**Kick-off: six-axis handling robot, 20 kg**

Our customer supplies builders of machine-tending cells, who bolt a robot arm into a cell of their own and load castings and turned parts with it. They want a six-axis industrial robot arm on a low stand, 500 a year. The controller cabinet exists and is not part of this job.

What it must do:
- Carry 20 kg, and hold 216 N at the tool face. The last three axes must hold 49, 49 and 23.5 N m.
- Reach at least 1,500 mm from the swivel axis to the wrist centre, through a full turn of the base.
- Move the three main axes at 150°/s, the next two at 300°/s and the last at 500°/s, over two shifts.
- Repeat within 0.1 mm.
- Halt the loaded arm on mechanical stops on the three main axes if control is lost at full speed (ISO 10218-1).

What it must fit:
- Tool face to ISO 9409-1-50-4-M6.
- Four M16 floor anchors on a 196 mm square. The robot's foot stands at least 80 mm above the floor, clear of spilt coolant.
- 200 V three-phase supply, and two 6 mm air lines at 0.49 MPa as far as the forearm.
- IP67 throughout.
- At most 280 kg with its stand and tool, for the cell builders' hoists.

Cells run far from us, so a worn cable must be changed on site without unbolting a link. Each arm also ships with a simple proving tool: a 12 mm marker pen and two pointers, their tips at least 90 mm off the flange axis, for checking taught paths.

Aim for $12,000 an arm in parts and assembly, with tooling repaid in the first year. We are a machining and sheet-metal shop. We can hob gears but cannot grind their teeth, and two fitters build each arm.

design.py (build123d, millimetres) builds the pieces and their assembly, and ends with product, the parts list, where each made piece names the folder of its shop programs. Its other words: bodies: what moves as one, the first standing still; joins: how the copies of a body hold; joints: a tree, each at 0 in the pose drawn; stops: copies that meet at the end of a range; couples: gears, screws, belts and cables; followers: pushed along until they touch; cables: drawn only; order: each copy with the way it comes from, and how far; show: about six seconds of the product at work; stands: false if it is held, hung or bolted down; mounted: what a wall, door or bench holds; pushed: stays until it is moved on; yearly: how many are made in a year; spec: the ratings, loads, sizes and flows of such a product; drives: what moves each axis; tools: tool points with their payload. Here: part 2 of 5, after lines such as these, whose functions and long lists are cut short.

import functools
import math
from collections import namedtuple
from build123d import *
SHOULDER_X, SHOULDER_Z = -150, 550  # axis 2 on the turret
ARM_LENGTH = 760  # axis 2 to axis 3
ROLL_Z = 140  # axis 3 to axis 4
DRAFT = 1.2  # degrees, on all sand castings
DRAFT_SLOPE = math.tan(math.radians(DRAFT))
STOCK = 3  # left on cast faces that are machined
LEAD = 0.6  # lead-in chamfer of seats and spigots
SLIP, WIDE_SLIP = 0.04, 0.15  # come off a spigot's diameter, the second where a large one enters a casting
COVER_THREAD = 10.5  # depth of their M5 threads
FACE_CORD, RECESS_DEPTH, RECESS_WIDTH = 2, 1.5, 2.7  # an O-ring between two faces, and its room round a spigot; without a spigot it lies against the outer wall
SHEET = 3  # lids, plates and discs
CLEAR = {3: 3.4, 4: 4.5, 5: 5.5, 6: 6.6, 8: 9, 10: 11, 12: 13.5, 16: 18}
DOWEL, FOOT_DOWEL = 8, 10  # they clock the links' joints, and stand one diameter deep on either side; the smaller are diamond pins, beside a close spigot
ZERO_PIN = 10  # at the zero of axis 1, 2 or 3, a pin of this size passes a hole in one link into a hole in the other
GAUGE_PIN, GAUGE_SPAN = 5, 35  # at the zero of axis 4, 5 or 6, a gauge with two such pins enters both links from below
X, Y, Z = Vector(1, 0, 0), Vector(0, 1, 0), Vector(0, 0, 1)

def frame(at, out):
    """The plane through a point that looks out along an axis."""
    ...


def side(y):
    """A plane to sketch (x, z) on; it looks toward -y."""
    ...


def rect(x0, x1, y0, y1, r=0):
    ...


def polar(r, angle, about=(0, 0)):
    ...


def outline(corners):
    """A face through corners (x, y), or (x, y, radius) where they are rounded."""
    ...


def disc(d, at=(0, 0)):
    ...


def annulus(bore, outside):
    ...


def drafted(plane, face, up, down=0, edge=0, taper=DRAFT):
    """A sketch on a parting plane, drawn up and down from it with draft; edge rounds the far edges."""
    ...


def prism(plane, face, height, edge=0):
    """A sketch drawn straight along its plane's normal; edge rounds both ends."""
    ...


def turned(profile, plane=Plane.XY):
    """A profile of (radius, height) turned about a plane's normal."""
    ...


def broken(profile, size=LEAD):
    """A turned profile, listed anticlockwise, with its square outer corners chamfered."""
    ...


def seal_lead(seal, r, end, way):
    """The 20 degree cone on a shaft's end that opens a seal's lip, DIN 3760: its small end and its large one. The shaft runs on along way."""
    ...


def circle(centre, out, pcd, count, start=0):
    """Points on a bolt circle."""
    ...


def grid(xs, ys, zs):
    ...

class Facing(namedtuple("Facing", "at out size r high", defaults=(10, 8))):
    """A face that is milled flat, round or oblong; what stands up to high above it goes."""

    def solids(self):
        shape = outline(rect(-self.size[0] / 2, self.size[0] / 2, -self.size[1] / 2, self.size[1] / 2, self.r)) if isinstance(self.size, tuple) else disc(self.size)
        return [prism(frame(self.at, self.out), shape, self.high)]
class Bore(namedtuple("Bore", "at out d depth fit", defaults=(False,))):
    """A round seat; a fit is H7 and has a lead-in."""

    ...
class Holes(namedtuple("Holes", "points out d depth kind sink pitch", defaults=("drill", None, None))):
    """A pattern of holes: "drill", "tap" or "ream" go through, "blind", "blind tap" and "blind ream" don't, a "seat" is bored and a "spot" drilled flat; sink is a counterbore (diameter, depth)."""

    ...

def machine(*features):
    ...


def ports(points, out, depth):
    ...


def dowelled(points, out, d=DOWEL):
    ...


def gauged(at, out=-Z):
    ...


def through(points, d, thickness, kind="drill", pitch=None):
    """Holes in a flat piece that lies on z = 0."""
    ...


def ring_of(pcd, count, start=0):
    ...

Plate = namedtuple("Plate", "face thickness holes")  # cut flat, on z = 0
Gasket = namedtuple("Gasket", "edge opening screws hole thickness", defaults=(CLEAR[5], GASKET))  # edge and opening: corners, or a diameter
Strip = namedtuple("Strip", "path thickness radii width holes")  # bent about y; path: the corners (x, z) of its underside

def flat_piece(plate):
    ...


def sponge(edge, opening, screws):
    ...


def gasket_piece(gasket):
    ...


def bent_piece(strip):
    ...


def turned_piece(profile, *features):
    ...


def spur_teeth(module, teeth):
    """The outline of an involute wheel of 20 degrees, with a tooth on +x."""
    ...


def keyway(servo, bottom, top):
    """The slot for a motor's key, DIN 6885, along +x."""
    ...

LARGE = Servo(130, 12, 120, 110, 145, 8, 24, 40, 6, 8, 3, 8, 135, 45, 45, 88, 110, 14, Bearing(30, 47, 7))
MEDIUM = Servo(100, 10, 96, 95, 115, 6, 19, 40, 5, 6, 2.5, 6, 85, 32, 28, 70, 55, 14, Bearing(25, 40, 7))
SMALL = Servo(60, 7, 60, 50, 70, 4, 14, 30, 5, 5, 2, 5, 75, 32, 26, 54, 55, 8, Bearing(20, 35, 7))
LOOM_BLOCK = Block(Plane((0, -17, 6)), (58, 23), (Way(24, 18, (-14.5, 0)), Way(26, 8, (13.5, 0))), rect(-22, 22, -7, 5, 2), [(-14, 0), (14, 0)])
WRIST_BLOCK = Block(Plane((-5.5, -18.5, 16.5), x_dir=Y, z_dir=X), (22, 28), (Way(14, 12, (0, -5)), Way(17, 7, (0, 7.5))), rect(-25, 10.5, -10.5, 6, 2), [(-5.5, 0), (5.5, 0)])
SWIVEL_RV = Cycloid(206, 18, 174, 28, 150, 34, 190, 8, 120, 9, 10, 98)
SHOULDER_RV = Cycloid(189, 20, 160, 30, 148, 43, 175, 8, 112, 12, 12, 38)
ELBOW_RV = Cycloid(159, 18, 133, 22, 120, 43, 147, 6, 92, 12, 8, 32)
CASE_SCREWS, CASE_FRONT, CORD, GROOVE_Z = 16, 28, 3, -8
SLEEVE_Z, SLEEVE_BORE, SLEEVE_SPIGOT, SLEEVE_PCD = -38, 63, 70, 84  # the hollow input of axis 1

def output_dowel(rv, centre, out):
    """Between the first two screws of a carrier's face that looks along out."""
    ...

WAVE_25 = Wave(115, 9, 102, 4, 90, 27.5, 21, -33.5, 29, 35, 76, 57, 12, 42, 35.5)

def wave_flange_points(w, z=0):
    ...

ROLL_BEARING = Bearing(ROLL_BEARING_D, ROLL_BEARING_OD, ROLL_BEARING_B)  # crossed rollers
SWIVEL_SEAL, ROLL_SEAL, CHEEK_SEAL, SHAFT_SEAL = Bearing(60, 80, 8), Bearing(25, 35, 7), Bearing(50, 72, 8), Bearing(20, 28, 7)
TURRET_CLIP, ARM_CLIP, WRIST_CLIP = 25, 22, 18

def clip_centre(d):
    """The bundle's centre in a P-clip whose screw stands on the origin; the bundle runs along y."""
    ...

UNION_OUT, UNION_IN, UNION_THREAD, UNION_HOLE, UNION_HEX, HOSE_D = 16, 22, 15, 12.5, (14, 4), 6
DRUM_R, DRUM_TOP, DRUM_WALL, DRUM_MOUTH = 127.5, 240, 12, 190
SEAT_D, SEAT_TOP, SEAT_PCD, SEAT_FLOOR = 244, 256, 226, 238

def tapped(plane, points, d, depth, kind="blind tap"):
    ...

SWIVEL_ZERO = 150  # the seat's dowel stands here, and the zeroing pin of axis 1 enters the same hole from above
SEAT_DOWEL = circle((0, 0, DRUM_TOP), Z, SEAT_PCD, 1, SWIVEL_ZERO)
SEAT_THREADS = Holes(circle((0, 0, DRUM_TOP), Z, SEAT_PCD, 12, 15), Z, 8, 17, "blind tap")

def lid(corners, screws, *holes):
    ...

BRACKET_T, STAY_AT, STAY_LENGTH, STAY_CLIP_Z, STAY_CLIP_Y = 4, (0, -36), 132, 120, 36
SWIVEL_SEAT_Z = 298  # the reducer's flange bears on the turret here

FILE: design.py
CARRIER_Z = SWIVEL_SEAT_Z - SWIVEL_RV.out_z
SWIVEL_MODULE, SWIVEL_GEAR_TEETH, SWIVEL_PINION_TEETH, SWIVEL_MOTOR_ANGLE, SWIVEL_GEAR_T = 1.5, 108, 44, 100, 20
SWIVEL_MOTOR_AT = polar(SWIVEL_MODULE * (SWIVEL_GEAR_TEETH + SWIVEL_PINION_TEETH) / 2, SWIVEL_MOTOR_ANGLE)
MOTOR_PAD_Z, GEAR_ROOF_Z, DECK_Z, BAY_FLOOR_Z = 380, 360, 376, 326
TUBE_D, TUBE_BORE, TUBE_FLANGE, TUBE_FLANGE_T, TUBE_TOP = SWIVEL_SEAL.bore, 54, 86, 5, 378
SKIRT_Z, SKIRT_R = 330, 166  # the parting
SKIRT = [(0, SWIVEL_SEAT_Z - STOCK), (104, SWIVEL_SEAT_Z - STOCK), (105, 318, 5), (SKIRT_R - 0.5, 320, 5), (SKIRT_R, SKIRT_Z), (SKIRT_R - 0.5, 339, 6), (112, 346, 12), (104, DECK_Z, 8), (0, DECK_Z)]
LID_Z, LID_AT = 528, (56.5, -40.5)
JUNCTION_FOOT, JUNCTION_TOP = (-28, 141, -107, 50), (-23, 137, -103, 22)  # the junction box, x0, x1, y0, y1
JUNCTION_WALL = 10
LID_EDGE, LID_OPENING = rect(-76.5, 76.5, -58.5, 58.5, 8), rect(-62, 62, -44, 44, 8)
LID_SCREWS = [(x, y) for x in (-69, 0, 69) for y in (-51, 51)]
LID = Plane((*LID_AT, LID_Z))
SIDE_PORT, REAR_PORT = Plane((78, -107, 433), x_dir=X, z_dir=-Y), Plane((141, -40, 448), x_dir=Y, z_dir=X)
PORT_EDGE, PORT_SCREWS, PORT_WINDOW = rect(-57, 57, -57, 57, 6), [(x, y) for x in (-46, 46) for y in (-46, 46)], 88
SIDE_FITTING_AT, SIDE_UNIONS = (-8, 4), [(29, 19), (34, -4)]
REDUCER_Y, SHOULDER_MOTOR_Y, CHEEK_BACK_Y = -92, -42, -66  # seats of reducers 2 and 3, and of motor 2
SHOULDER = (SHOULDER_X, SHOULDER_Z)
# A sector cast on the lower arm meets a buffer on a cup of soft steel, 2 degrees past each end of axis 2. The cup bears the drive's peak, 22 kN, with 160 MPa.
# At full speed and reach (880 J, with the rotor and the fall) it folds by 28 of its 32 mm at 31 kN, and is then renewed. Both cups stand on one short block
# between cheek and junction box, where the 50 kN that start the first fold make 100 MPa at the root
SHOULDER_RANGE, OVERRUN, STOP_BLOCK_Y = (-60, 145), 2, -121
STOP_R, STOP_ANGLES, STOP_BEHIND = 112, (0, 288), 38  # each cup lies along a tangent of this circle, with its seat so far behind the point that touches
CUP_D, CUP_BORE, CUP_H, CUP_FLOOR, CUP_CAP_T, CUP_SPIGOT, CUP_EDGE, BUFFER_D, BUFFER_T = 24, 20, 52, 4, 3, 2.5, 0.3, 22, 3
BUFFER_AHEAD = math.degrees(math.atan2(CUP_H + CUP_CAP_T + BUFFER_T - STOP_BEHIND, STOP_R - BUFFER_D / 2))
LUG_ANGLES = [angle - sense * (BUFFER_AHEAD + OVERRUN) - end for angle, end, sense in zip(STOP_ANGLES, SHOULDER_RANGE, (-1, 1))]
LUG_FROM, LUG_TO, LUG_END_Y = 98, 127, -98
CHEEK_Y, SHOULDER_ZERO_R = REDUCER_Y - STOCK, 101  # the cheek's face, as cast
SHOULDER_CHEEK = [(-10, 336), (-10, 520), (-24, 524, 5), (-24, 571, 14), (-106, 654, 103), (-254, 654, 103), (-254, 490, 60), (-213, 440, 20), (-222, 396, 8), (-158, 336)]
TOE = [(-10, 334), (-10, 440), (-200, 440, 16), (-218, 396, 8), (-156, 334)]
TOE_ROOM = [(20, DECK_Z), (20, 430), (-192, 430, 8), (-204, 397, 6), (-183, DECK_Z, 6)]
LUGS, LUG_D, LUG_Y = [(-88, -1), (122, -1), (-112, 1), (122, 1)], 36, 177  # lifting lugs: x and side
DOG_AT, DOG_SEAT_Z, DOG_D, DOG_T, DOG_SPIGOT, DOG_PCD = (-138, 0), 316, 56, 8, 30, 42
DOG_PIN, DOG_H, DOG_LENGTH, DOG_SLEEVE = 20, 16, 41, (28, 20)
CLAMP_ANGLE, CLAMP_R, CLAMP_TURN = -60, 172, -42  # the harness bracket under the shoulder


def on_shoulder(r, angle, y):
    x, z = polar(r, angle, SHOULDER)
    return Vector(x, y, z)


def stop_face(end):
    """The seat of the cup at the rear (0) or the front end (1) of axis 2; x points away from the axis."""
    angle = STOP_ANGLES[end]
    outward, onward = (X.rotate(Axis.Y, -a) for a in (angle, angle + 90 * (2 * end - 1)))
    return Plane(on_shoulder(STOP_R, angle, STOP_BLOCK_Y + CUP_D / 2) + onward * STOP_BEHIND, x_dir=outward, z_dir=-onward)


def behind_stop(end, *corners):
    """Corners (outward, depth) of the stops' block, as (x, z) on the turret."""
    return [(*tuple(stop_face(end).from_local_coords((u, 0, -depth)))[::2], 2) for u, depth in corners]


def crush_cup(d, height):
    return broken([(0, 0), (d / 2, 0), (d / 2, height), (CUP_BORE / 2, height), (CUP_BORE / 2, CUP_FLOOR), (0, CUP_FLOOR)], CUP_EDGE)


STOP_FACES = [stop_face(0), stop_face(1)]
STOP_BLOCK = behind_stop(0, (18, 0), (-14, 0)) + behind_stop(1, (-14, 0), (14, 0), (14, 60))
TURRET_BRACKET = Plane(on_shoulder(CLAMP_R + 10, CLAMP_ANGLE, CHEEK_Y), x_dir=X.rotate(Axis.Y, -CLAMP_TURN), z_dir=-Y)
BRACKET_FEET = [(-18, -12), (-18, 12)]
TURRET_BOND = Plane(TURRET_BRACKET.from_local_coords((12, 10, -1)), x_dir=-TURRET_BRACKET.y_dir, z_dir=-Y)  # the lower arm's earth lead starts here
# In the junction box the socket block hangs on a cast ledge, mouths up under the lid, and a clip on a cast pad aims the base loom at it
TURRET_BLOCK, TURRET_CLIP_SEAT = Plane((91, -2, 466)), Plane((40, -23, 401), x_dir=Y.rotate(Axis.Z, -18), z_dir=Z)
JUNCTION_PADS = [(TURRET_BLOCK, rect(-22, 22, -4.8, 34, 3), 14), (TURRET_CLIP_SEAT, rect(-9, 26, -7, 9, 4), TURRET_CLIP_SEAT.origin.Z - DECK_Z)]  # top, outline, depth
SWIVEL_ZERO_AT, SWIVEL_ZERO_Z = polar(SEAT_PCD / 2, SWIVEL_ZERO - 90), 358
LUG_THREADS = [Holes([(x, s * LUG_Y, SKIRT_Z) for x, t in LUGS if t == s], Y * s, 16, 26, "blind tap") for s in (-1, 1)]  # for eyebolts; screws close them
SWIVEL_CASE_THREADS = Holes(circle((0, 0, SWIVEL_SEAT_Z), -Z, SWIVEL_RV.pcd, CASE_SCREWS, 180 / CASE_SCREWS), -Z, 8, 15, "blind tap")
DOG_THREADS = Holes(circle((*DOG_AT, DOG_SEAT_Z), -Z, DOG_PCD, 6, 30), -Z, 6, 14, "blind tap")
SWIVEL_MOTOR_THREADS = Holes(circle((*SWIVEL_MOTOR_AT, MOTOR_PAD_Z), Z, LARGE.pcd, 4, 45), Z, 8, 16, "blind tap")
LID_THREADS = tapped(LID, LID_SCREWS, 5, COVER_THREAD)
PORT_THREADS = [tapped(port, PORT_SCREWS, 5, COVER_THREAD) for port in (SIDE_PORT, REAR_PORT)]
SHOULDER_CASE_THREADS = Holes(circle(on_shoulder(0, 0, REDUCER_Y), -Y, SHOULDER_RV.pcd, CASE_SCREWS, 180 / CASE_SCREWS), -Y, 8, 17, "blind tap")
SHOULDER_MOTOR_THREADS = Holes(circle(on_shoulder(0, 0, SHOULDER_MOTOR_Y), Y, LARGE.pcd, 4, 45), Y, 8, 20, "tap")
CUP_THREADS = [tapped(face, [(0, 0)], 6, 14) for face in STOP_FACES]
TURRET_BOND_THREAD, TURRET_BLOCK_THREADS, TURRET_CLIP_THREAD = tapped(TURRET_BOND, [(0, 0)], 5, 11), tapped(TURRET_BLOCK, LOOM_BLOCK.screws, 4, 9.5), tapped(TURRET_CLIP_SEAT, [(0, 0)], 5, 10)
TURRET_JIG_HOLES = [LID_THREADS, *CUP_THREADS, TURRET_BLOCK_THREADS, TURRET_CLIP_THREAD, Holes([(*SWIVEL_ZERO_AT, SWIVEL_ZERO_Z)], Z, ZERO_PIN, 41, "ream"),
                    dowelled([on_shoulder(SHOULDER_ZERO_R, -90, CHEEK_Y)], -Y, ZERO_PIN)]
TURRET_BRACKET_THREADS = tapped(TURRET_BRACKET, BRACKET_FEET, 6, 12)
SWIVEL_VENT = ports([(SWIVEL_MOTOR_AT[0], 181, 352)], Y, 34)  # the grease that enters the swivel seat leaves here
SHOULDER_VENT = ports([on_shoulder(73, 90, SHOULDER_MOTOR_Y)], Y, SHOULDER_MOTOR_Y - REDUCER_Y - SHOULDER_RV.back - 1)
TURRET_CUTS = [
    Facing((0, 0, SWIVEL_SEAT_Z), -Z, 214), Bore((0, 0, SWIVEL_SEAT_Z), -Z, SWIVEL_RV.body, SWIVEL_RV.back + 1, fit=True),
    Bore((0, 0, SWIVEL_SEAT_Z + SWIVEL_RV.back + 1), -Z, SWIVEL_RV.body - 2, GEAR_ROOF_Z - SWIVEL_SEAT_Z - SWIVEL_RV.back - 1),
    Bore((0, 0, GEAR_ROOF_Z), -Z, SWIVEL_SEAL.outside, SWIVEL_SEAL.width, fit=True), Bore((0, 0, GEAR_ROOF_Z + SWIVEL_SEAL.width), -Z, TUBE_D + 6, 10),
    SWIVEL_CASE_THREADS, Facing((*DOG_AT, DOG_SEAT_Z), -Z, DOG_D + 4), Bore((*DOG_AT, DOG_SEAT_Z), -Z, DOG_SPIGOT, 11, fit=True), DOG_THREADS,
    Facing(LID.origin + X, Z, (162, 130)),
    Facing((*SWIVEL_MOTOR_AT, MOTOR_PAD_Z), Z, (148, 132)), Bore((*SWIVEL_MOTOR_AT, MOTOR_PAD_Z), Z, LARGE.pilot, 5, fit=True),
    Bore((*SWIVEL_MOTOR_AT, MOTOR_PAD_Z - 5), Z, 78, MOTOR_PAD_Z - 5 - BAY_FLOOR_Z), SWIVEL_MOTOR_THREADS,
    Facing(on_shoulder(0, 0, REDUCER_Y), -Y, SHOULDER_RV.flange + 1, high=STOCK + 0.5), Bore(on_shoulder(0, 0, REDUCER_Y), -Y, SHOULDER_RV.body, SHOULDER_RV.back + 1, fit=True),
    SHOULDER_CASE_THREADS, TURRET_BRACKET_THREADS, Holes([TURRET_BOND.origin - Y], -Y, 25, 1, "spot"), TURRET_BOND_THREAD,
    Facing(on_shoulder(0, 0, SHOULDER_MOTOR_Y), Y, 190), Bore(on_shoulder(0, 0, SHOULDER_MOTOR_Y), Y, LARGE.pilot, 21, fit=True), SHOULDER_MOTOR_THREADS, SHOULDER_VENT,
    *[Facing(port.origin, port.z_dir, (132, 132)) for port in (SIDE_PORT, REAR_PORT)], *[Bore(port.origin, port.z_dir, PORT_WINDOW, 18) for port in (SIDE_PORT, REAR_PORT)], *PORT_THREADS,
    *[Facing((x, s * LUG_Y, SKIRT_Z), Y * s, LUG_D + 4) for x, s in LUGS], *LUG_THREADS,
    Facing(SWIVEL_VENT.points[0], Y, 24), SWIVEL_VENT]


def junction(inset, bottom, top):
    """The junction box between two heights, or the room in it."""
    wires = []
    for z in (bottom, top):
        k = (z - SKIRT_Z) / (LID_Z + STOCK - SKIRT_Z)
        x0, x1, y0, y1 = (a + k * (b - a) for a, b in zip(JUNCTION_FOOT, JUNCTION_TOP))
        wires.append(Pos(0, 0, z) * outline(rect(x0 + inset, x1 - inset, y0 + inset, y1 - inset, 14 - inset / 2)).outer_wire())
    return Solid.make_loft(wires, ruled=True)


@functools.cache
def turret_outside():
    parting, (mx, my) = Plane.XY.offset(SKIRT_Z), SWIVEL_MOTOR_AT
    with BuildPart() as casting:
        revolve(Plane.XZ * outline(SKIRT), Axis.Z)
        add(junction(0, SKIRT_Z, LID_Z + STOCK))
        for port in (SIDE_PORT, REAR_PORT):  # the fitting plates' pads run down to the parting
            add(drafted(Plane((port.origin.X, port.origin.Y, SKIRT_Z), x_dir=port.z_dir, z_dir=Z), outline(rect(-14, 6.5, -61, 61, 6)), port.origin.Z + 60 - SKIRT_Z, edge=2))
        add(drafted(parting, outline(rect(mx - 69, mx + 69, 30, my + 71, 12)), MOTOR_PAD_Z + STOCK - SKIRT_Z, 13, edge=3))
        add(drafted(parting, disc(DOG_D, DOG_AT), 8, SKIRT_Z - DOG_SEAT_Z + STOCK))
        add(drafted(parting, disc(22, SWIVEL_ZERO_AT), SWIVEL_ZERO_Z - SKIRT_Z, edge=2))
        add(prism(side(CHEEK_BACK_Y), outline(STOP_BLOCK), CHEEK_BACK_Y - STOP_BLOCK_Y))
        add(prism(side(CHEEK_BACK_Y), outline(SHOULDER_CHEEK), CHEEK_BACK_Y - CHEEK_Y))
        add(prism(side(40), outline(TOE), 115, edge=6))
        add(turned([(0, -2), (100, -2), (100, 0), (92, 1, 6), (92, SHOULDER_MOTOR_Y + STOCK - CHEEK_BACK_Y, 3), (0, SHOULDER_MOTOR_Y + STOCK - CHEEK_BACK_Y)], frame(on_shoulder(0, 0, CHEEK_BACK_Y), Y)))
        for x, s in LUGS:
            add(turned([(0, 0), (LUG_D / 2, 0), (LUG_D / 2, LUG_Y + STOCK - 92, 2), (0, LUG_Y + STOCK - 90)], frame((x, s * 90, SKIRT_Z), Y * s)))
    return casting.part


@functools.cache
def turret_room():
    r = SWIVEL_RV.body / 2 - 4
    with BuildPart() as room:
        add(turned([(0, SWIVEL_SEAT_Z - STOCK), (r, SWIVEL_SEAT_Z - STOCK), (r, GEAR_ROOF_Z - STOCK, 3), (29, GEAR_ROOF_Z - STOCK), (29, DECK_Z + 5), (0, DECK_Z + 5)]))
        add(prism(Plane.XY.offset(BAY_FLOOR_Z + STOCK), disc(72, SWIVEL_MOTOR_AT), MOTOR_PAD_Z - BAY_FLOOR_Z))
        add(junction(JUNCTION_WALL, DECK_Z, LID_Z - 16))
        add(prism(LID.offset(-20), outline(LID_OPENING), 20 + STOCK))
        add(prism(side(30), outline(TOE_ROOM), 96))
        add([prism(seat, outline(pad), -depth) for seat, pad, depth in JUNCTION_PADS], mode=Mode.SUBTRACT)
    return room.part


@functools.cache
def shoulder_room():
    a, b, step = SHOULDER_RV.body / 2 - 4, LARGE.pilot / 2 - 4, SHOULDER_RV.back + 1 - STOCK
    return turned([(0, -STOCK), (a, -STOCK), (a, step, 3), (b, step), (b, SHOULDER_MOTOR_Y - REDUCER_Y + STOCK), (0, SHOULDER_MOTOR_Y - REDUCER_Y + STOCK)], frame(on_shoulder(0, 0, REDUCER_Y), Y))


def make_turret():
    with BuildPart() as turret:
        add(turret_outside())
        add([turret_room(), shoulder_room()], mode=Mode.SUBTRACT)
        machine(*TURRET_CUTS, *TURRET_JIG_HOLES)
    return turret.part


CARRIER_RING, HUB_RING = 100, TUBE_D  # bores of the O-rings under reducer 1, and on its tube and in the arm's hubs
SWIVEL_SEAT = broken([(TUBE_D / 2, SEAT_FLOOR + RECESS_DEPTH), (HUB_RING / 2 + RECESS_WIDTH, SEAT_FLOOR + RECESS_DEPTH), (HUB_RING / 2 + RECESS_WIDTH, SEAT_FLOOR), (85, SEAT_FLOOR),
                      (85, DRUM_TOP - 8), (DRUM_MOUTH / 2 - WIDE_SLIP / 2, DRUM_TOP - 8), (DRUM_MOUTH / 2 - WIDE_SLIP / 2, DRUM_TOP), (SEAT_D / 2, DRUM_TOP), (SEAT_D / 2, SEAT_TOP),
                      (84, SEAT_TOP), (84, CARRIER_Z + 4), (SWIVEL_RV.out_d / 2, CARRIER_Z + 4), (SWIVEL_RV.out_d / 2, CARRIER_Z),
                      (CARRIER_RING / 2 + FACE_CORD, CARRIER_Z), (CARRIER_RING / 2 + FACE_CORD, CARRIER_Z - RECESS_DEPTH), (TUBE_D / 2, CARRIER_Z - RECESS_DEPTH)], 0.4)
CARRIER_HOLES = Holes(circle((0, 0, SEAT_FLOOR), -Z, SWIVEL_RV.out_pcd, SWIVEL_RV.out_count), -Z, CLEAR[10], CARRIER_Z - SEAT_FLOOR)
TUBE_THREADS = Holes(circle((0, 0, SEAT_FLOOR), -Z, 75, 4, 45), -Z, 5, 10, "blind tap")
SWIVEL_SEAT_CUTS = [SEAT_THREADS.cleared(SEAT_TOP - DRUM_TOP), CARRIER_HOLES, TUBE_THREADS]
# Grease is pumped in at the seat's rim, rises beside the tube and passes the reducer and the gears
FILL_Z, RISER_R, PASSAGE_D, RISER_D = (DRUM_TOP + SEAT_TOP) / 2, 42, 7, 5
SWIVEL_FILL = ports([(-SEAT_D / 2, 0, FILL_Z)], -X, 11)._replace(kind="blind tap")
CARRIER_DOWEL = output_dowel(SWIVEL_RV, (0, 0, CARRIER_Z), -Z)
SEAT_JIG_HOLES = [SWIVEL_FILL, Holes(SWIVEL_FILL.points, -X, PASSAGE_D, SEAT_D / 2 - RISER_R + 2, "blind"), Holes([(-RISER_R, 0, CARRIER_Z - RECESS_DEPTH)], Z, RISER_D, CARRIER_Z - RECESS_DEPTH - FILL_Z, "blind"),
                  Holes([p + Z * (SEAT_TOP - DRUM_TOP) for p in SEAT_DOWEL], Z, FOOT_DOWEL, SEAT_TOP - DRUM_TOP, "ream"), dowelled(CARRIER_DOWEL, Z)]
TUBE_R, TUBE_END = TUBE_D / 2 - SLIP / 2, SEAT_FLOOR - TUBE_FLANGE_T
SWIVEL_TUBE = broken([(TUBE_BORE / 2, TUBE_END), (TUBE_FLANGE / 2, TUBE_END), (TUBE_FLANGE / 2, SEAT_FLOOR), (TUBE_R, SEAT_FLOOR), *seal_lead(SWIVEL_SEAL, TUBE_R, TUBE_TOP, -1)[::-1], (TUBE_BORE / 2, TUBE_TOP)], 1)
SWIVEL_TUBE_CUTS = [TUBE_THREADS.cleared(TUBE_FLANGE_T)]
STOP_DOG = broken([(0, -10), (DOG_SPIGOT / 2 - SLIP / 2, -10), (DOG_SPIGOT / 2 - SLIP / 2, 0), (DOG_D / 2, 0), (DOG_D / 2, DOG_T), (15.5, DOG_T), (14, DOG_H), (DOG_PIN / 2, DOG_H), (DOG_PIN / 2, DOG_LENGTH), (0, DOG_LENGTH)], 1)
DOG_HOLES = Holes(circle((0, 0, DOG_T), Z, DOG_PCD, 6, 30), Z, CLEAR[6], DOG_T)
CRUSH_CUP = crush_cup(CUP_D, CUP_H)
CUP_HOLE = Holes([(0, 0, 0)], -Z, CLEAR[6], CUP_FLOOR)
CUP_CAP = broken([(0, -CUP_SPIGOT), (CUP_BORE / 2 - SLIP / 2, -CUP_SPIGOT), (CUP_BORE / 2 - SLIP / 2, 0), (CUP_D / 2, 0), (CUP_D / 2, CUP_CAP_T), (0, CUP_CAP_T)], CUP_EDGE)  # set in retaining compound


def make_swivel_seat():
    return turned_piece(SWIVEL_SEAT, *SWIVEL_SEAT_CUTS, *SEAT_JIG_HOLES)


def make_swivel_tube():
    return turned_piece(SWIVEL_TUBE, *SWIVEL_TUBE_CUTS)


def make_stop_dog():
    return turned_piece(STOP_DOG, DOG_HOLES)


def make_crush_cup():
    return turned_piece(CRUSH_CUP, CUP_HOLE)


def make_cup_cap():
    return turned_piece(CUP_CAP)


def make_buffer():
    return turned_piece([(0, 0), (BUFFER_D / 2, 0), (BUFFER_D / 2, BUFFER_T, 1), (0, BUFFER_T)])

# Spur gears: a turned blank, and teeth between two heights. They are hobbed in heat-treated bar and not quenched afterwards, so they keep
# their accuracy; the drives' peaks put under 500 MPa on their flanks.
Gear = namedtuple("Gear", "module teeth bottom top blank holes servo")


def pinion(module, teeth, bottom, top, servo, hub, washer):
    """A pinion in its motor's frame: keyed, and drawn against the shaft's collar by an end screw in a recess."""
    tip, bore, floor = module * (teeth + 2) / 2, servo.shaft / 2, servo.reach + 0.3
    return Gear(module, teeth, bottom, top, [(bore + LEAD, servo.collar), (hub / 2, servo.collar), (hub / 2, bottom), (tip, bottom), (tip, top), (washer / 2 + 0.5, top),
                                             (washer / 2 + 0.5, floor), (bore, floor), (bore, servo.collar + LEAD)], [], servo)


def gear_piece(gear):
    with BuildPart() as piece:
        revolve(Plane.XZ * outline(gear.blank), Axis.Z)
        extrude(Pos(0, 0, gear.bottom) * Face(disc(gear.module * (gear.teeth + 6)).outer_wire(), [spur_teeth(gear.module, gear.teeth).outer_wire()]), gear.top - gear.bottom, dir=Z, mode=Mode.SUBTRACT)
        if gear.servo:
            keyway(gear.servo, gear.servo.collar, gear.servo.reach + 0.3)
        machine(*gear.holes)
    return piece.part


SWIVEL_GEAR_HOLES = Holes(circle((0, 0, SWIVEL_GEAR_T), Z, SLEEVE_PCD, 6), Z, CLEAR[6], SWIVEL_GEAR_T, sink=(11, 6.5))
SWIVEL_TIP = SWIVEL_MODULE * (SWIVEL_GEAR_TEETH + 2) / 2
SWIVEL_GEAR = Gear(SWIVEL_MODULE, SWIVEL_GEAR_TEETH, 0, SWIVEL_GEAR_T, [(SLEEVE_SPIGOT / 2 + LEAD, 0), (SWIVEL_TIP, 0), (SWIVEL_TIP, SWIVEL_GEAR_T), (SLEEVE_SPIGOT / 2, SWIVEL_GEAR_T), (SLEEVE_SPIGOT / 2, LEAD)], [SWIVEL_GEAR_HOLES], None)
LARGE_WASHER, MEDIUM_WASHER, SMALL_WASHER = (8.4, 30, 4), (6.4, 24, 2.5), (5.3, 20, 2.5)
SWIVEL_PINION = pinion(SWIVEL_MODULE, SWIVEL_PINION_TEETH, 23, 45, LARGE, 40, LARGE_WASHER[1])


def make_swivel_gear():
    return gear_piece(SWIVEL_GEAR)


def make_swivel_pinion():
    return gear_piece(SWIVEL_PINION)


# Harness fittings, their plates and the brackets.
FITTING_H, FITTING_D, FITTING_BORE, FITTING_BASE, FITTING_PCD = 28, 58, 34, 11, 51
INSERT_D, INSERT_T, INSERT_NIP, NUT_LIP = 42, 10, 1.5, 4  # the nut's lip squeezes the insert by 15%
INSERT_Z = FITTING_H - NUT_LIP + INSERT_NIP - INSERT_T
GLAND_THREAD, GLAND_PITCH, GLAND_FROM, GLAND_TO, NUT_FROM, NUT_TO = 50, 1.5, 13.5, 21, 14, 21.5  # the fitting's thread and the nut's
BUSH_BORE, BUSH_D, BUSH_LENGTH, PORT_HOLE = 28, 34.7, 22, 35  # a rubber bush lines the fitting and the hole in its plate
FITTING = broken([(FITTING_BORE / 2, 0), (FITTING_D / 2, 0), (FITTING_D / 2, FITTING_BASE), (GLAND_THREAD / 2, FITTING_BASE), (GLAND_THREAD / 2, GLAND_TO), (INSERT_D / 2, GLAND_TO),
                  (INSERT_D / 2, INSERT_Z), (FITTING_BORE / 2, INSERT_Z)], 1)
NUT_CORE = (GLAND_THREAD - GLAND_PITCH) / 2
GLAND_NUT = broken([(GLAND_THREAD / 2, NUT_FROM), (FITTING_D / 2, NUT_FROM), (FITTING_D / 2, FITTING_H), (FITTING_BORE / 2, FITTING_H), (FITTING_BORE / 2, FITTING_H - NUT_LIP),
                    (NUT_CORE, FITTING_H - NUT_LIP), (NUT_CORE, NUT_TO), (GLAND_THREAD / 2, NUT_TO)], 1)
SPANNER_HOLES = [Holes([X * (s * FITTING_D / 2) + Z * (FITTING_H - NUT_LIP)], X * s, 4, 2.5, "blind") for s in (-1, 1)]  # for a hook spanner
FITTING_THREADS = Holes(circle((0, 0, 0), -Z, FITTING_PCD, 4, 45), -Z, 4, 8, "blind tap")
FITTING_GASKET = Gasket(60, PORT_HOLE, ring_of(FITTING_PCD, 4, 45), CLEAR[4])
# The three bundles: each cable's diameter and its place in the section, which opens out in an insert
TURRET_LAY = [(12, (0, -6.2)), (6, (7, 0)), (12, (0, 6.2)), (6, (-7, 0))]
ARM_LAY = [(8, (0, 0)), *[(5 + k % 2, polar(8, 180 + step * 360 / 7)) for k, step in enumerate((-2, -1, -3, 0, 3, 1, 2))]]  # the encoders' cables lie on one side
WRIST_LAY = [(d, polar(6, angle)) for d, angle in ((5, 150), (5, 210), (6, 90), (6, 270), (HOSE_D, 330), (HOSE_D, 30))]
TURRET_SPREAD, ARM_SPREAD, INSERT_SQUEEZE = 1.25, 1.35, 1


def insert(lay, spread):
    """A rubber plug with a hole for each cable; squeezed in its seat, it closes on them, which seals and holds them."""
    return Plate(Face(disc(INSERT_D + INSERT_SQUEEZE).outer_wire(), [disc(d, (spread * u, spread * v)).outer_wire() for d, (u, v) in lay]), INSERT_T, [])


def port_plate(edge, screws, at, unions=()):
    holes = [through([at], PORT_HOLE, SHEET), through([(at[0] + x, at[1] + y) for x, y in ring_of(FITTING_PCD, 4, 45)], CLEAR[4], SHEET)]
    return lid(edge, screws, *holes, *([through(unions, UNION_HOLE, SHEET)] if unions else []))


REST_AT, REST_H = (62, 14), 44  # the rest for the motor cables is welded on the lid
SIDE_PLATE, REAR_PLATE = port_plate(PORT_EDGE, PORT_SCREWS, SIDE_FITTING_AT, SIDE_UNIONS), port_plate(PORT_EDGE, PORT_SCREWS, (0, 0))
TURRET_LID, LID_GASKET, PORT_GASKET = lid(LID_EDGE, LID_SCREWS), sponge(LID_EDGE, LID_OPENING, LID_SCREWS), sponge(PORT_EDGE, PORT_WINDOW, PORT_SCREWS)
CABLE_REST = Strip([(-16, 0), (BRACKET_T, 0), (BRACKET_T, REST_H), (-28, REST_H)], BRACKET_T, [BRACKET_T] * 2, 32, [])
SLEEVE_D, SADDLE_T, SADDLE_SCREWS = 40, 2, 31
SADDLE_R = SLEEVE_D / 2
SADDLE = Strip([(-39, 0), (-SADDLE_R, 0), (-SADDLE_R, SLEEVE_D), (SADDLE_R, SLEEVE_D), (SADDLE_R, 0), (39, 0)], SADDLE_T, [2, SADDLE_R, SADDLE_R, 2], 20, [through([(-SADDLE_SCREWS, 0), (SADDLE_SCREWS, 0)], CLEAR[5], SADDLE_T)])
# The harness crosses a shelf on each bracket. A saddle holds it under the shoulder; at the elbow it is tied through the two holes that the
# screws pass, and that shelf turns outward, which keeps the harness clear of the lower arm's zeroing lug.
BRACKET_REACH, BRACKET_SHELF, TURRET_BRACKET_H, ELBOW_BRACKET_H = 29, 18, 89, 65
TIE_HALF, FOOT_SCREWS = BRACKET_FEET[1][1], through(BRACKET_FEET, CLEAR[6], BRACKET_T)
SHELF_THREADS = Holes(grid((BRACKET_SHELF,), (-SADDLE_SCREWS, SADDLE_SCREWS), (TURRET_BRACKET_H,)), Z, 5, BRACKET_T, "tap")
SHOULDER_BRACKET = Strip([(-27, 0), (0, 0), (0, TURRET_BRACKET_H - BRACKET_T), (BRACKET_REACH, TURRET_BRACKET_H - BRACKET_T)], BRACKET_T, [BRACKET_T] * 2, 78, [FOOT_SCREWS, SHELF_THREADS])
ELBOW_BRACKET = Strip([(-27, 0), (0, 0), (0, ELBOW_BRACKET_H), (-BRACKET_REACH, ELBOW_BRACKET_H)], BRACKET_T, [BRACKET_T] * 2, 44,
                      [FOOT_SCREWS, Holes([(*p, ELBOW_BRACKET_H) for p in BRACKET_FEET], Z, 11, BRACKET_T)])


def make_harness_fitting():
    return turned_piece(FITTING, FITTING_THREADS)


def make_gland_nut():
    return turned_piece(GLAND_NUT, *SPANNER_HOLES)


def make_turret_insert():
    return flat_piece(insert(TURRET_LAY, TURRET_SPREAD))


def make_arm_insert():
    return flat_piece(insert(ARM_LAY, ARM_SPREAD))


def make_fitting_gasket():
    return gasket_piece(FITTING_GASKET)


def make_side_plate():
    return flat_piece(SIDE_PLATE)


def make_rear_plate():
    return flat_piece(REAR_PLATE)


def make_port_gasket():
    return gasket_piece(PORT_GASKET)


def make_turret_lid():
    return flat_piece(TURRET_LID)


def make_lid_gasket():
    return gasket_piece(LID_GASKET)


def make_cable_rest():
    return bent_piece(CABLE_REST)


def make_saddle():
    return bent_piece(SADDLE)


def make_shoulder_bracket():
    return bent_piece(SHOULDER_BRACKET)


def make_elbow_bracket():
    return bent_piece(ELBOW_BRACKET)


# ================================================================ lower arm
ARM_PARTING_Y, ARM_INNER_Y, HUB_INNER_Y, ARM_WALL = -150, -125, -122, 9
OUTPUT_Y = REDUCER_Y - SHOULDER_RV.out_z  # both reducers' output faces
# height along the arm, half width, outer face, width and depth of the facets along its edges
ARM_ROWS = [(0, 113, -187, 9, 9), (110, 107, -189, 9, 9), (220, 99, -191, 9, 9), (330, 97, -192, 9, 9), (440, 96, -192, 12, 11), (550, 94, -190, 30, 22), (655, 91, -183, 42, 26), (ARM_LENGTH, 89, -172, 40, 18)]
REAR_FACET = 20  # along the inner rear edge
ARM_ROOM_ROWS = [(128, 106, -189, 9, 9), *ARM_ROWS[2:-1]]
Hub = namedtuple("Hub", "z rv r face_y web_y pocket disc_d disc_pcd")
SHOULDER_HUB = Hub(0, SHOULDER_RV, 118, -198, -160, 138, 168, 154)
ELBOW_HUB = Hub(ARM_LENGTH, ELBOW_RV, 94, -177, -155, 110, 136, 123)
TROUGH, TROUGH_Y = rect(-37, 37, 135, 652, 8), -166
RIB_X, RIB_Y, RIB_FROM, RIB_TO = 84, -217, 215, 497
RIB_ROWS = [(36, 102, -183), (RIB_FROM, RIB_X, RIB_Y - STOCK), (RIB_TO, RIB_X, RIB_Y - STOCK), (580, 79, -170)]  # height, middle, top
FRONT_HORN = [(-60, 34), (-116, 34, 6), (-124, -112, 7), (-40, -112)]
REAR_HORN = [(80, 38), (148, 18, 14), (154, -14, 14), (136, -56, 8), (80, -60)]
HORN_Y, CORE_HOLES, CORE_HOLE_D = -186, (200, 400, 590), 56
ELBOW_ZERO, ZERO_LUG_R, ZERO_LUG_Y = (-108, 56), 12, -139  # from axis 3; the lug is faced thin, so that the harness passes outside it
ZERO_LUG = (ELBOW_ZERO[0], ARM_LENGTH + ELBOW_ZERO[1])
ARM_BOND = Plane((21, TROUGH_Y + 1, 356), x_dir=-Z, z_dir=-Y)  # the earth lead ends here, under the harness cover
GUARD_SCREWS, GUARD_SADDLES = (240, 473), (268, 445)
# A lug cast on the elbow housing meets a buffer on a lighter crush cup, 2 degrees past each end of axis 3, and halts the forearm before it or the harness
# reaches the lower arm. Both cups stand on one block on the arm's inner face; a cup that has folded is renewed
ELBOW_RANGE = (-66, 181)  # the forearm, raised from square to the lower arm; beyond each end there is room for a cup to fold fully
ELBOW_STOP_R, ELBOW_STOP_SPLAY, ELBOW_STOP_BEHIND, ELBOW_STOP_Y = 100, 28, 32, -110  # each cup lies along a tangent of this circle, so many degrees off the arm's middle
ELBOW_STOP_ROOT_Y, ELBOW_STOP_CORNERS = ARM_INNER_Y - 4, [(-17, 0), (17, 0), (17, 16)]  # half of the block: outward, and depth behind the seat
ELBOW_CUP_D, ELBOW_CUP_H = 22.5, 44
ELBOW_CRUSH_CUP = crush_cup(ELBOW_CUP_D, ELBOW_CUP_H)


def elbow_stop_face(sense):
    """The seat of the front (-1) or the rear cup (1) of axis 3; x points away from the axis, and the seat leans with the draft."""
    outward, ahead = ((-Z).rotate(Axis.Y, -sense * (ELBOW_STOP_SPLAY + turn)) for turn in (0, 90))
    seat = Vector(0, ELBOW_STOP_Y, ARM_LENGTH) + outward * ELBOW_STOP_R - ahead * ELBOW_STOP_BEHIND
    return Plane(seat, x_dir=outward, z_dir=ahead + Y * DRAFT_SLOPE)


def elbow_stop_block():
    """The cups' block at its root, as (x, z) on the arm."""
    spread = (ELBOW_STOP_Y - ELBOW_STOP_ROOT_Y) * DRAFT_SLOPE
    front, rear = ([(*tuple(face.origin + face.x_dir * u + Vector(face.z_dir.X, 0, face.z_dir.Z).normalized() * (spread - depth))[::2], 3) for u, depth in ELBOW_STOP_CORNERS]
                   for face in ELBOW_STOP_FACES)
    return outline(front + rear[::-1])


def hub_threads(hub):
    return Holes(circle((0, hub.face_y, hub.z), -Y, hub.disc_pcd, 8, 22.5), -Y, 4, 9, "blind tap")


def hub_holes(hub):
    return Holes(circle((0, hub.web_y, hub.z), -Y, hub.rv.out_pcd, hub.rv.out_count), -Y, CLEAR[hub.rv.out_screw], OUTPUT_Y - hub.web_y)


def hub_port(hub):
    return ports([(0, hub.web_y, hub.z)], -Y, OUTPUT_Y - hub.web_y)


def hub_dowel(hub):
    return dowelled(output_dowel(hub.rv, (0, OUTPUT_Y, hub.z), -Y), Y)


def hub_cuts(hub):
    inner, outer = (0, HUB_INNER_Y, hub.z), (0, hub.face_y, hub.z)
    return [Facing(inner, Y, hub.rv.out_d + 38, high=STOCK + 0.5), Bore(inner, Y, hub.rv.out_d, HUB_INNER_Y - OUTPUT_Y, fit=True), Bore((0, OUTPUT_Y, hub.z), Y, HUB_RING + 2 * FACE_CORD, RECESS_DEPTH),
            Bore(outer, -Y, hub.pocket, hub.web_y - hub.face_y), Facing(outer, -Y, 2 * hub.r - 8), hub_threads(hub), hub_holes(hub), hub_port(hub), hub_dowel(hub)]


GUARD_THREADS = Holes(grid((-RIB_X, RIB_X), (RIB_Y,), GUARD_SCREWS), -Y, 5, 12, "blind tap")
ARM_BOND_THREAD = tapped(ARM_BOND, [(0, 0)], 5, 11)
ELBOW_STOP_FACES = [elbow_stop_face(-1), elbow_stop_face(1)]
ELBOW_CUP_THREADS = [tapped(face, [(0, 0)], 6, 14) for face in ELBOW_STOP_FACES]
ARM_CUTS = [*hub_cuts(SHOULDER_HUB), *hub_cuts(ELBOW_HUB), *[Facing((x, RIB_Y, (RIB_FROM + RIB_TO) / 2), -Y, (22, RIB_TO - RIB_FROM + 60)) for x in (-RIB_X, RIB_X)], GUARD_THREADS,
            Holes([(0, SHOULDER_HUB.face_y, -SHOULDER_ZERO_R)], -Y, ZERO_PIN, HUB_INNER_Y - SHOULDER_HUB.face_y, "ream"), Holes([(134, HORN_Y, -8)], -Y, 12, 20, "blind tap"),  # for a limiter
            Facing((ZERO_LUG[0], ZERO_LUG_Y, ZERO_LUG[1]), -Y, 44, high=16), Holes([(ZERO_LUG[0], ZERO_LUG_Y, ZERO_LUG[1])], -Y, ZERO_PIN, ARM_INNER_Y - ZERO_LUG_Y, "ream"),
            Facing(ARM_BOND.origin, -Y, (20, 32), r=6, high=5), ARM_BOND_THREAD, *ELBOW_CUP_THREADS]


def arm_section(z, half, face, facet_x, facet_y, inset=0):
    slope, w, r = math.tan(math.radians(DRAFT + 0.3)), half - inset, 8 - inset / 3
    back, front = ARM_INNER_Y - inset, face + inset
    right = [(w - slope * (back - ARM_PARTING_Y), back, r / 2), (w, ARM_PARTING_Y), (w - slope * (ARM_PARTING_Y - front - facet_y), front + facet_y * (1 - inset / 20), r), (w - facet_x * (1 - inset / 30), front, r)]
    return Pos(0, 0, z) * outline([(w - REAR_FACET * (1 - inset / 30), back, r / 2), *right[1:]] + [(-p[0], *p[1:]) for p in right[::-1]]).outer_wire()


def stop_lug(inner, outer, angles):
    sector = (annulus(2 * inner, 2 * outer) & outline([(0, 0), *[polar(2 * outer, angle) for angle in angles]])).faces()[0]
    return sector.fillet_2d(3, sector.vertices())


def trough(grow=0):
    corners = [(x + math.copysign(grow, x), z + math.copysign(grow, z - 400), r + grow) for x, z, r in TROUGH]
    solid = drafted(side(TROUGH_Y + grow), outline(corners), 40, taper=-6)
    return solid.fillet(4 + grow, solid.faces().sort_by(Axis.Y)[-1].edges())


@functools.cache
def arm_outside():
    parting = side(ARM_PARTING_Y)
    with BuildPart() as casting:
        add(Solid.make_loft([arm_section(*row) for row in ARM_ROWS]))
        for x in (-1, 1):
            add(Solid.make_loft([Wire.make_polygon([(x * (mid + u), y, z) for u, y in ((-9, -160), (9, -160), (6.5, top), (-6.5, top))]) for z, mid, top in RIB_ROWS], ruled=True))
        for hub in (SHOULDER_HUB, ELBOW_HUB):
            r, inner, top = hub.r, ARM_PARTING_Y - HUB_INNER_Y - STOCK, ARM_PARTING_Y - hub.face_y + STOCK
            crown = [(r - 1.2, top - 12, 5), (r - 9, top - 11, 2), (r - 10, top, 3)] if hub is SHOULDER_HUB else [(r - 1, top - 2, 16), (r - 22, top)]
            add(turned([(0, inner), (hub.rv.out_d / 2 + 14, inner), (hub.rv.out_d / 2 + 16, inner + 5), (r - 0.4, inner + 5.5, 5), (r, 0), *crown, (0, top)], side(ARM_PARTING_Y).shift_origin((0, ARM_PARTING_Y, hub.z))))
        for horn in (FRONT_HORN, REAR_HORN):
            add(drafted(parting, outline(horn), ARM_PARTING_Y - HORN_Y, 20, edge=4))
        add(drafted(parting, outline(rect(ZERO_LUG[0] - ZERO_LUG_R, -50, ZERO_LUG[1] - ZERO_LUG_R, ZERO_LUG[1] + ZERO_LUG_R, ZERO_LUG_R - 1)), 0, ARM_INNER_Y - ARM_PARTING_Y))
        add(drafted(side(ARM_INNER_Y - 4), stop_lug(LUG_FROM, LUG_TO, LUG_ANGLES), 0, LUG_END_Y - ARM_INNER_Y + 4, edge=2))
        add(drafted(side(ELBOW_STOP_ROOT_Y), elbow_stop_block(), 0, LUG_END_Y - ELBOW_STOP_ROOT_Y, edge=1))
        add(trough(), mode=Mode.SUBTRACT)
        for hub in (SHOULDER_HUB, ELBOW_HUB):
            add(drafted(side(hub.web_y - STOCK), disc(hub.pocket - 12, (0, hub.z)), 50, taper=-3), mode=Mode.SUBTRACT)
    return casting.part


@functools.cache
def arm_room():
    with BuildPart() as room:
        add(Solid.make_loft([arm_section(*row, ARM_WALL) for row in ARM_ROOM_ROWS]))
        add(trough(ARM_WALL), mode=Mode.SUBTRACT)
        add(prism(ARM_BOND, disc(18), -18), mode=Mode.SUBTRACT)  # metal behind the earth screw
        for z in CORE_HOLES:
            add(prism(side(ARM_INNER_Y + 1), disc(CORE_HOLE_D, (0, z)), ARM_WALL + 5))
    return room.part


def make_lower_arm():
    with BuildPart() as arm:
        add(arm_outside())
        add(arm_room(), mode=Mode.SUBTRACT)
        machine(*ARM_CUTS)
    return arm.part


def make_elbow_crush_cup():
    return turned_piece(ELBOW_CRUSH_CUP, CUP_HOLE)


def hub_disc(hub):
    return Plate(disc(hub.disc_d), SHEET, [through(ring_of(hub.disc_pcd, 8, 22.5), CLEAR[4], SHEET)])


def clamp_ring(hub):
    """It spreads the load of a hub's screws over the aluminium"""
    pcd, screw = hub.rv.out_pcd, hub.rv.out_screw
    return Plate(annulus(pcd - 2 * screw, pcd + 2 * screw), SHEET, [through(ring_of(pcd, hub.rv.out_count), CLEAR[screw], SHEET)])


GUARD_T, GUARD_LIP, GUARD_FLARE, GUARD_WIDTH = 2, 22, 40, 188
GUARD = Plane((0, RIB_Y, 0), x_dir=Z, z_dir=-Y)
GUARD_SADDLE_HOLES = through([(z, y) for z in GUARD_SADDLES for y in (-SADDLE_SCREWS, SADDLE_SCREWS)], CLEAR[5], GUARD_T)
HARNESS_COVER = Strip([polar(GUARD_LIP, 180 - GUARD_FLARE, (RIB_FROM, 0)), (RIB_FROM, 0), (RIB_TO, 0), polar(GUARD_LIP, GUARD_FLARE, (RIB_TO, 0))], GUARD_T, [2, 2], GUARD_WIDTH,
                      [through([(z, y) for z in GUARD_SCREWS for y in (-RIB_X, RIB_X)], CLEAR[5], GUARD_T), GUARD_SADDLE_HOLES])


def make_shoulder_disc():
    return flat_piece(hub_disc(SHOULDER_HUB))


def make_elbow_disc():
    return flat_piece(hub_disc(ELBOW_HUB))


def make_shoulder_ring():
    return flat_piece(clamp_ring(SHOULDER_HUB))


def make_elbow_ring():
    return flat_piece(clamp_ring(ELBOW_HUB))


def make_harness_cover():
    return bent_piece(HARNESS_COVER)


# ================================================================ elbow and axis 4
ELBOW_HALF, ELBOW_FRONT, ELBOW_BACK, ELBOW_TOP, ELBOW_WALL = 72, -224, -30, 231, 9
ELBOW_DRUM_R, DRUM_BACK_Y, ELBOW_WEB_Y, ELBOW_FAR_Y, BOSS_R = 86, -44, -52, 56, 85
ELBOW_MODULE, ELBOW_GEAR_TEETH, ELBOW_PINION_TEETH, ELBOW_MOTOR_ANGLE, ELBOW_GEAR_T = 1.5, 66, 40, 174, 14
ELBOW_MOTOR_AT = polar(ELBOW_MODULE * (ELBOW_GEAR_TEETH + ELBOW_PINION_TEETH) / 2, ELBOW_MOTOR_ANGLE)
ELBOW_MOTOR_Y, MOTOR_POCKET, GEAR_FLOOR_Y, PINION_FLOOR_Y, PINION_BAY = -26, 140, -52, -73, 74
ELBOW_BOX = [(ELBOW_FRONT, 146, 8), (-112, 146, 8), (-100, 124, 12), (-66, 97, 8), (ELBOW_BACK + STOCK, 97, 3), (ELBOW_BACK + STOCK, ELBOW_TOP + 1, 3), (ELBOW_FRONT, ELBOW_TOP + 6, 30)]
ELBOW_BOX_ROOM = [(-213, 156, 6), (-106, 156, 12), (-92, 130, 12), (-62, 107, 8), (-42, 107, 6), (-42, 223, 6), (-213, 227, 20)]
ELBOW_EAVES = [(y, z, r) for s, run in ((1, 1), (-1, -1)) for y, z, r in [(90 * s, 80, 0), (90 * s, 200, 0), (10 * s, 250, 0)][::run]]  # the top slopes off to both sides
ELBOW_WEB = [(ELBOW_FRONT + 2, 170, 8), (ELBOW_FRONT + 2, 66, 20), (-72, -52, 10), (-20, -10, 10), (-20, 62, 8), (-34, 90, 8), (-34, 170, 8)]
ELBOW_KEEL = [(ELBOW_FRONT + 3, 90), (ELBOW_FRONT + 3, 64, 18), (-140, -51), (-100, 0), (-100, 90)]  # the web runs out to the motor's boss, on the far side
KEEL_SIDE, KEEL_SLOPE = 24, 30  # on the near side the keel slopes back to the web
ELBOW_WEB_ROOM = [(-205, 170), (-205, 68, 12), (-135, 14), (-44, 50), (-44, 170)]
WEB_ROOM_Y = ELBOW_FAR_Y - 11
ELBOW_KEEL_ROOM = [*ELBOW_WEB_ROOM[:2], (-135, -31), *ELBOW_WEB_ROOM[3:]]  # the keel is cored to the wall of the motor's boss, and opens into its pocket
NOSE_D, NOSE_X, ROLL_SEAT_X, RETAINER_PCD = 146, -244, -204, 130
ROLL_MODULE, ROLL_GEAR_TEETH, ROLL_PINION_TEETH, ROLL_GEAR_T = 1, 48, 46, 12
ROLL_MOTOR_Z, ROLL_MOTOR_X = ROLL_Z + ROLL_MODULE * (ROLL_GEAR_TEETH + ROLL_PINION_TEETH) / 2, ROLL_SEAT_X + 66
GEAR_CASE = rect(-38, 38, 104, 232, 14)
ELBOW_PORT = Plane((-166, -82, 195), x_dir=X, z_dir=-Y)
ELBOW_PORT_EDGE, ELBOW_PORT_SCREWS = rect(-55, 55, -43, 43, 6), [(x, y) for x in (-46, 46) for y in (-34, 34)]
ELBOW_FITTING_AT, ELBOW_UNIONS, ELBOW_WINDOW = (-12, 3), [(30, 14), (30, -10)], rect(-37, 41, -27, 30, 16)
TOP_BARS, TOP_BAR_Z = (-154, -84), 243
# The gasket leaves a sill free, for the loom shelf
REAR_OPENING, REAR_GASKET_OPENING = ([(y * s, z, 6) for s in (1, -1) for y, z in (sill, (61, 129), (61, 184), (45, 197), (35, 222))[::s]] for sill in ((50, 118), (37, 104.5)))
REAR_SCREWS = [(y * s, z) for s in (-1, 1) for y, z in ((60, 110), (58, 208))]
REAR_FACE_Z, REAR_FACE = 165, (2 * ELBOW_HALF + 8, 144)
ELBOW_BRACKET_SEAT = Plane((-136, -56, 88), x_dir=X.rotate(Axis.Y, 40), z_dir=-Y)
ROLL_UNIT = Plane((ROLL_SEAT_X, 0, ROLL_Z), x_dir=Y, z_dir=-X).location
# A shelf stands out into the rear cover. It carries the wrist loom's clip, on axis 4, and beside it the socket block, whose mouths look back
SHELF_SEAT, SHELF_FEET, SHELF_REACH = Plane((ELBOW_BACK, 0, 127), x_dir=Z, z_dir=X), [(-16, -22), (-16, 22)], 48
SHELF_BLOCK, SHELF_CLIP = Plane((5.5, -29, SHELF_SEAT.origin.Z)), Plane((1, clip_centre(WRIST_CLIP).X, SHELF_SEAT.origin.Z), x_dir=-Y, z_dir=Z)
ROLL_GAUGE_X = -266  # in the roll flange's rim
# The stop lug of axis 3 rises from the web along the drum, inside the zeroing pin's way; its flanks have the draft that the cups lean by
ELBOW_LUG_FROM, ELBOW_LUG_TO, ELBOW_LUG_ROOT_Y, ELBOW_LUG_END_Y = 82, 114, ELBOW_WEB_Y + 4, ELBOW_STOP_Y - BUFFER_D / 2
ELBOW_BUFFER_AHEAD = math.degrees(math.atan2(ELBOW_CUP_H + CUP_CAP_T + BUFFER_T - ELBOW_STOP_BEHIND - (ELBOW_LUG_ROOT_Y - ELBOW_STOP_Y) * DRAFT_SLOPE, ELBOW_STOP_R - BUFFER_D / 2))
ELBOW_LUG_ANGLES = [end - 90 + sense * (ELBOW_STOP_SPLAY + ELBOW_BUFFER_AHEAD + OVERRUN) for end, sense in zip(ELBOW_RANGE, (-1, 1))]


def on_motor(y):
    """A point on the axis of motor 3."""
    return Vector(ELBOW_MOTOR_AT[0], y, ELBOW_MOTOR_AT[1])


ELBOW_CASE_THREADS = Holes(circle((0, REDUCER_Y, 0), -Y, ELBOW_RV.pcd, CASE_SCREWS, 180 / CASE_SCREWS), -Y, 6, 13.5, "blind tap")
ELBOW_MOTOR_THREADS = Holes(circle(on_motor(ELBOW_MOTOR_Y), Y, MEDIUM.pcd, 4, 45), Y, 6, 12, "blind tap")
POT_SCREWS = ring_of(157, 6, 30)
POT_THREADS = tapped(frame(on_motor(ELBOW_FAR_Y), Y), POT_SCREWS, 4, 10)
ROLL_CASE_THREADS = Holes([(ROLL_UNIT * Pos(p)).position for p in wave_flange_points(WAVE_25)], -X, 4, 9, "blind tap")
ROLL_MOTOR_THREADS = Holes(circle((ROLL_MOTOR_X, 0, ROLL_MOTOR_Z), X, SMALL.pcd, 4, 45), X, 4, 10, "blind tap")
REAR_THREADS = tapped(Plane.YZ.offset(ELBOW_BACK), REAR_SCREWS, 5, 20)
ELBOW_PORT_THREADS = tapped(ELBOW_PORT, ELBOW_PORT_SCREWS, 5, COVER_THREAD)
ELBOW_BRACKET_THREADS = tapped(ELBOW_BRACKET_SEAT, BRACKET_FEET, 6, 15, "tap")
ROLL_MOTOR_FACE = Holes(grid((ROLL_MOTOR_X + STOCK + 1,), (-18, 0, 18), (ROLL_MOTOR_Z - 18, ROLL_MOTOR_Z, ROLL_MOTOR_Z + 18)), X, 32, STOCK + 1, "spot")
RETAINER_THREADS = Holes(circle((NOSE_X, 0, ROLL_Z), -X, RETAINER_PCD, 12, 15), -X, 5, 12, "blind tap")
SHELF_FOOT_THREADS, BLOCK_THREADS, SHELF_CLIP_THREAD = tapped(SHELF_SEAT, SHELF_FEET, 4, 7.5), tapped(SHELF_BLOCK, WRIST_BLOCK.screws, 4, BRACKET_T, "tap"), tapped(SHELF_CLIP, [(0, 0)], 5, BRACKET_T, "tap")
BEARING_PORTS = ports(grid((ROLL_SEAT_X - 15,), (-76,), (106, 136)), -Y, 30)  # fill and vent of the roll bearing
ROLL_PORTS, ELBOW_VENT = ports(grid((ROLL_SEAT_X + 40,), (71,), (122, 198)), Y, 56), ports([(52, DRUM_BACK_Y, 22)], Y, DRUM_BACK_Y - GEAR_FLOOR_Y)
VALVE_THREADS = Holes(grid(TOP_BARS, (-28, 28), (TOP_BAR_Z,)), Z, 8, 12, "blind tap")  # seats for the user's valves, closed by screws
ELBOW_JIG_HOLES = [ELBOW_MOTOR_THREADS, ROLL_MOTOR_THREADS, ROLL_CASE_THREADS, ELBOW_VENT, dowelled([(ELBOW_ZERO[0], ELBOW_WEB_Y, ELBOW_ZERO[1])], -Y, ZERO_PIN),
                   gauged((ROLL_GAUGE_X + GAUGE_SPAN, 0, ROLL_Z - NOSE_D / 2))]
ELBOW_CUTS = [
    Facing((0, REDUCER_Y, 0), -Y, 174, high=REDUCER_Y - ELBOW_LUG_END_Y + 1), Bore((0, REDUCER_Y, 0), -Y, ELBOW_RV.body, GEAR_FLOOR_Y - REDUCER_Y, fit=True), ELBOW_CASE_THREADS,
    Facing(ELBOW_PORT.origin, -Y, (126, 102)), ELBOW_PORT_THREADS, Facing(ELBOW_BRACKET_SEAT.from_local_coords((-12, 0)), -Y, 64, high=STOCK + 0.5), ELBOW_BRACKET_THREADS,
    *[Facing(at, port.out, 24) for port in (BEARING_PORTS, ROLL_PORTS) for at in port.points], BEARING_PORTS, ROLL_PORTS,
    Facing(on_motor(ELBOW_FAR_Y), Y, 2 * BOSS_R + 4, high=STOCK + 0.5), POT_THREADS, Facing(on_motor(ELBOW_MOTOR_Y), Y, MOTOR_POCKET - 4, high=STOCK + 2),
    Bore(on_motor(ELBOW_MOTOR_Y), Y, MEDIUM.pilot, 5, fit=True), Bore(on_motor(ELBOW_MOTOR_Y - 5), Y, PINION_BAY, ELBOW_MOTOR_Y - 5 - PINION_FLOOR_Y),
    Facing((NOSE_X, 0, ROLL_Z), -X, NOSE_D + 4), Bore((NOSE_X, 0, ROLL_Z), -X, ROLL_BEARING.outside, ROLL_SEAT_X - NOSE_X, fit=True), Bore((ROLL_SEAT_X, 0, ROLL_Z), -X, WAVE_25.body, WAVE_25.depth + 1, fit=True),
    Bore((ROLL_SEAT_X + WAVE_25.depth + 1, 0, ROLL_Z), -X, 54, 23.5), RETAINER_THREADS,
    Facing((ELBOW_BACK, 0, REAR_FACE_Z), X, REAR_FACE), REAR_THREADS, SHELF_FOOT_THREADS,
    ROLL_MOTOR_FACE, Holes([(ROLL_MOTOR_X, 0, ROLL_MOTOR_Z)], X, SMALL.pilot, 36.5, "seat"), Holes([(ROLL_MOTOR_X + STOCK + 1, 0, ROLL_Z)], X, 43, STOCK + 1, "spot"),
    Holes([(ROLL_MOTOR_X, 0, ROLL_Z)], X, ROLL_SEAL.bore + 3, ROLL_SEAL.width + 9, "seat"), Bore((ROLL_MOTOR_X, 0, ROLL_Z), X, ROLL_SEAL.outside, ROLL_SEAL.width, fit=True),
    *[Facing((x, 0, TOP_BAR_Z), Z, (26, 96), high=STOCK + 1) for x in TOP_BARS], VALVE_THREADS]


def elbow_nose():
    r = NOSE_D / 2
    wedge = drafted(side(0), outline(rect(NOSE_X - STOCK - 1, 0, 0, 2 * ROLL_Z)), r + 2, r + 2)
    return turned([(0, -8), (r, -8), (r, 52, 6), (r - 20, 76, 6), (0, 80)], frame((NOSE_X, 0, ROLL_Z), X)) & wedge


def eaves(inset=0):
    return prism(Plane.YZ.offset(-300), Pos(0, -1.18 * inset) * outline(ELBOW_EAVES), 400)

@functools.cache
def elbow_outside():
    parting, port = side(0), ELBOW_PORT.origin
    with BuildPart() as casting:
        add(drafted(parting, outline(ELBOW_BOX), ELBOW_HALF, ELBOW_HALF, edge=1.2) & eaves())
        add(drafted(parting, outline(ELBOW_WEB), -ELBOW_WEB_Y, ELBOW_FAR_Y - 2, edge=5))
        add(drafted(side(DRUM_BACK_Y), disc(2 * ELBOW_DRUM_R), DRUM_BACK_Y - REDUCER_Y + STOCK, edge=2))
        add(turned([(0, -47), (BOSS_R - 26, -47, 8), (BOSS_R - 8, -32, 12), (BOSS_R, 0), (BOSS_R - 1.3, ELBOW_FAR_Y + STOCK, 2), (0, ELBOW_FAR_Y + STOCK)], frame(on_motor(0), Y)))
        add(drafted(parting, outline(ELBOW_KEEL), 0, ELBOW_FAR_Y - 3))
        add(drafted(parting, outline(ELBOW_KEEL), KEEL_SIDE, taper=KEEL_SLOPE))
        add(drafted(side(-40), disc(PINION_BAY + 18, ELBOW_MOTOR_AT), -33 - PINION_FLOOR_Y, edge=8))
        add(drafted(side(ELBOW_LUG_ROOT_Y), stop_lug(ELBOW_LUG_FROM, ELBOW_LUG_TO, ELBOW_LUG_ANGLES), ELBOW_LUG_ROOT_Y - ELBOW_LUG_END_Y, edge=1))
        add(elbow_nose())
        add(drafted(parting, outline(rect(port.X - 57, port.X + 58, port.Z - 46, port.Z + 46, 10)), STOCK - port.Y, edge=2))
        add(drafted(side(-45), disc(60, tuple(ELBOW_BRACKET_SEAT.from_local_coords((-12, 0)))[::2]), STOCK - 45 - ELBOW_BRACKET_SEAT.origin.Y, edge=2))
        for grease in (BEARING_PORTS, ROLL_PORTS):
            add([drafted(frame(at - grease.out * 31, grease.out), disc(23), 31 + STOCK) for at in grease.points])
        for x in TOP_BARS:
            add(drafted(parting, outline(rect(x - 11, x + 11, ELBOW_TOP - 8, TOP_BAR_Z + STOCK, 4)), 42, 42, edge=2))
    return casting.part
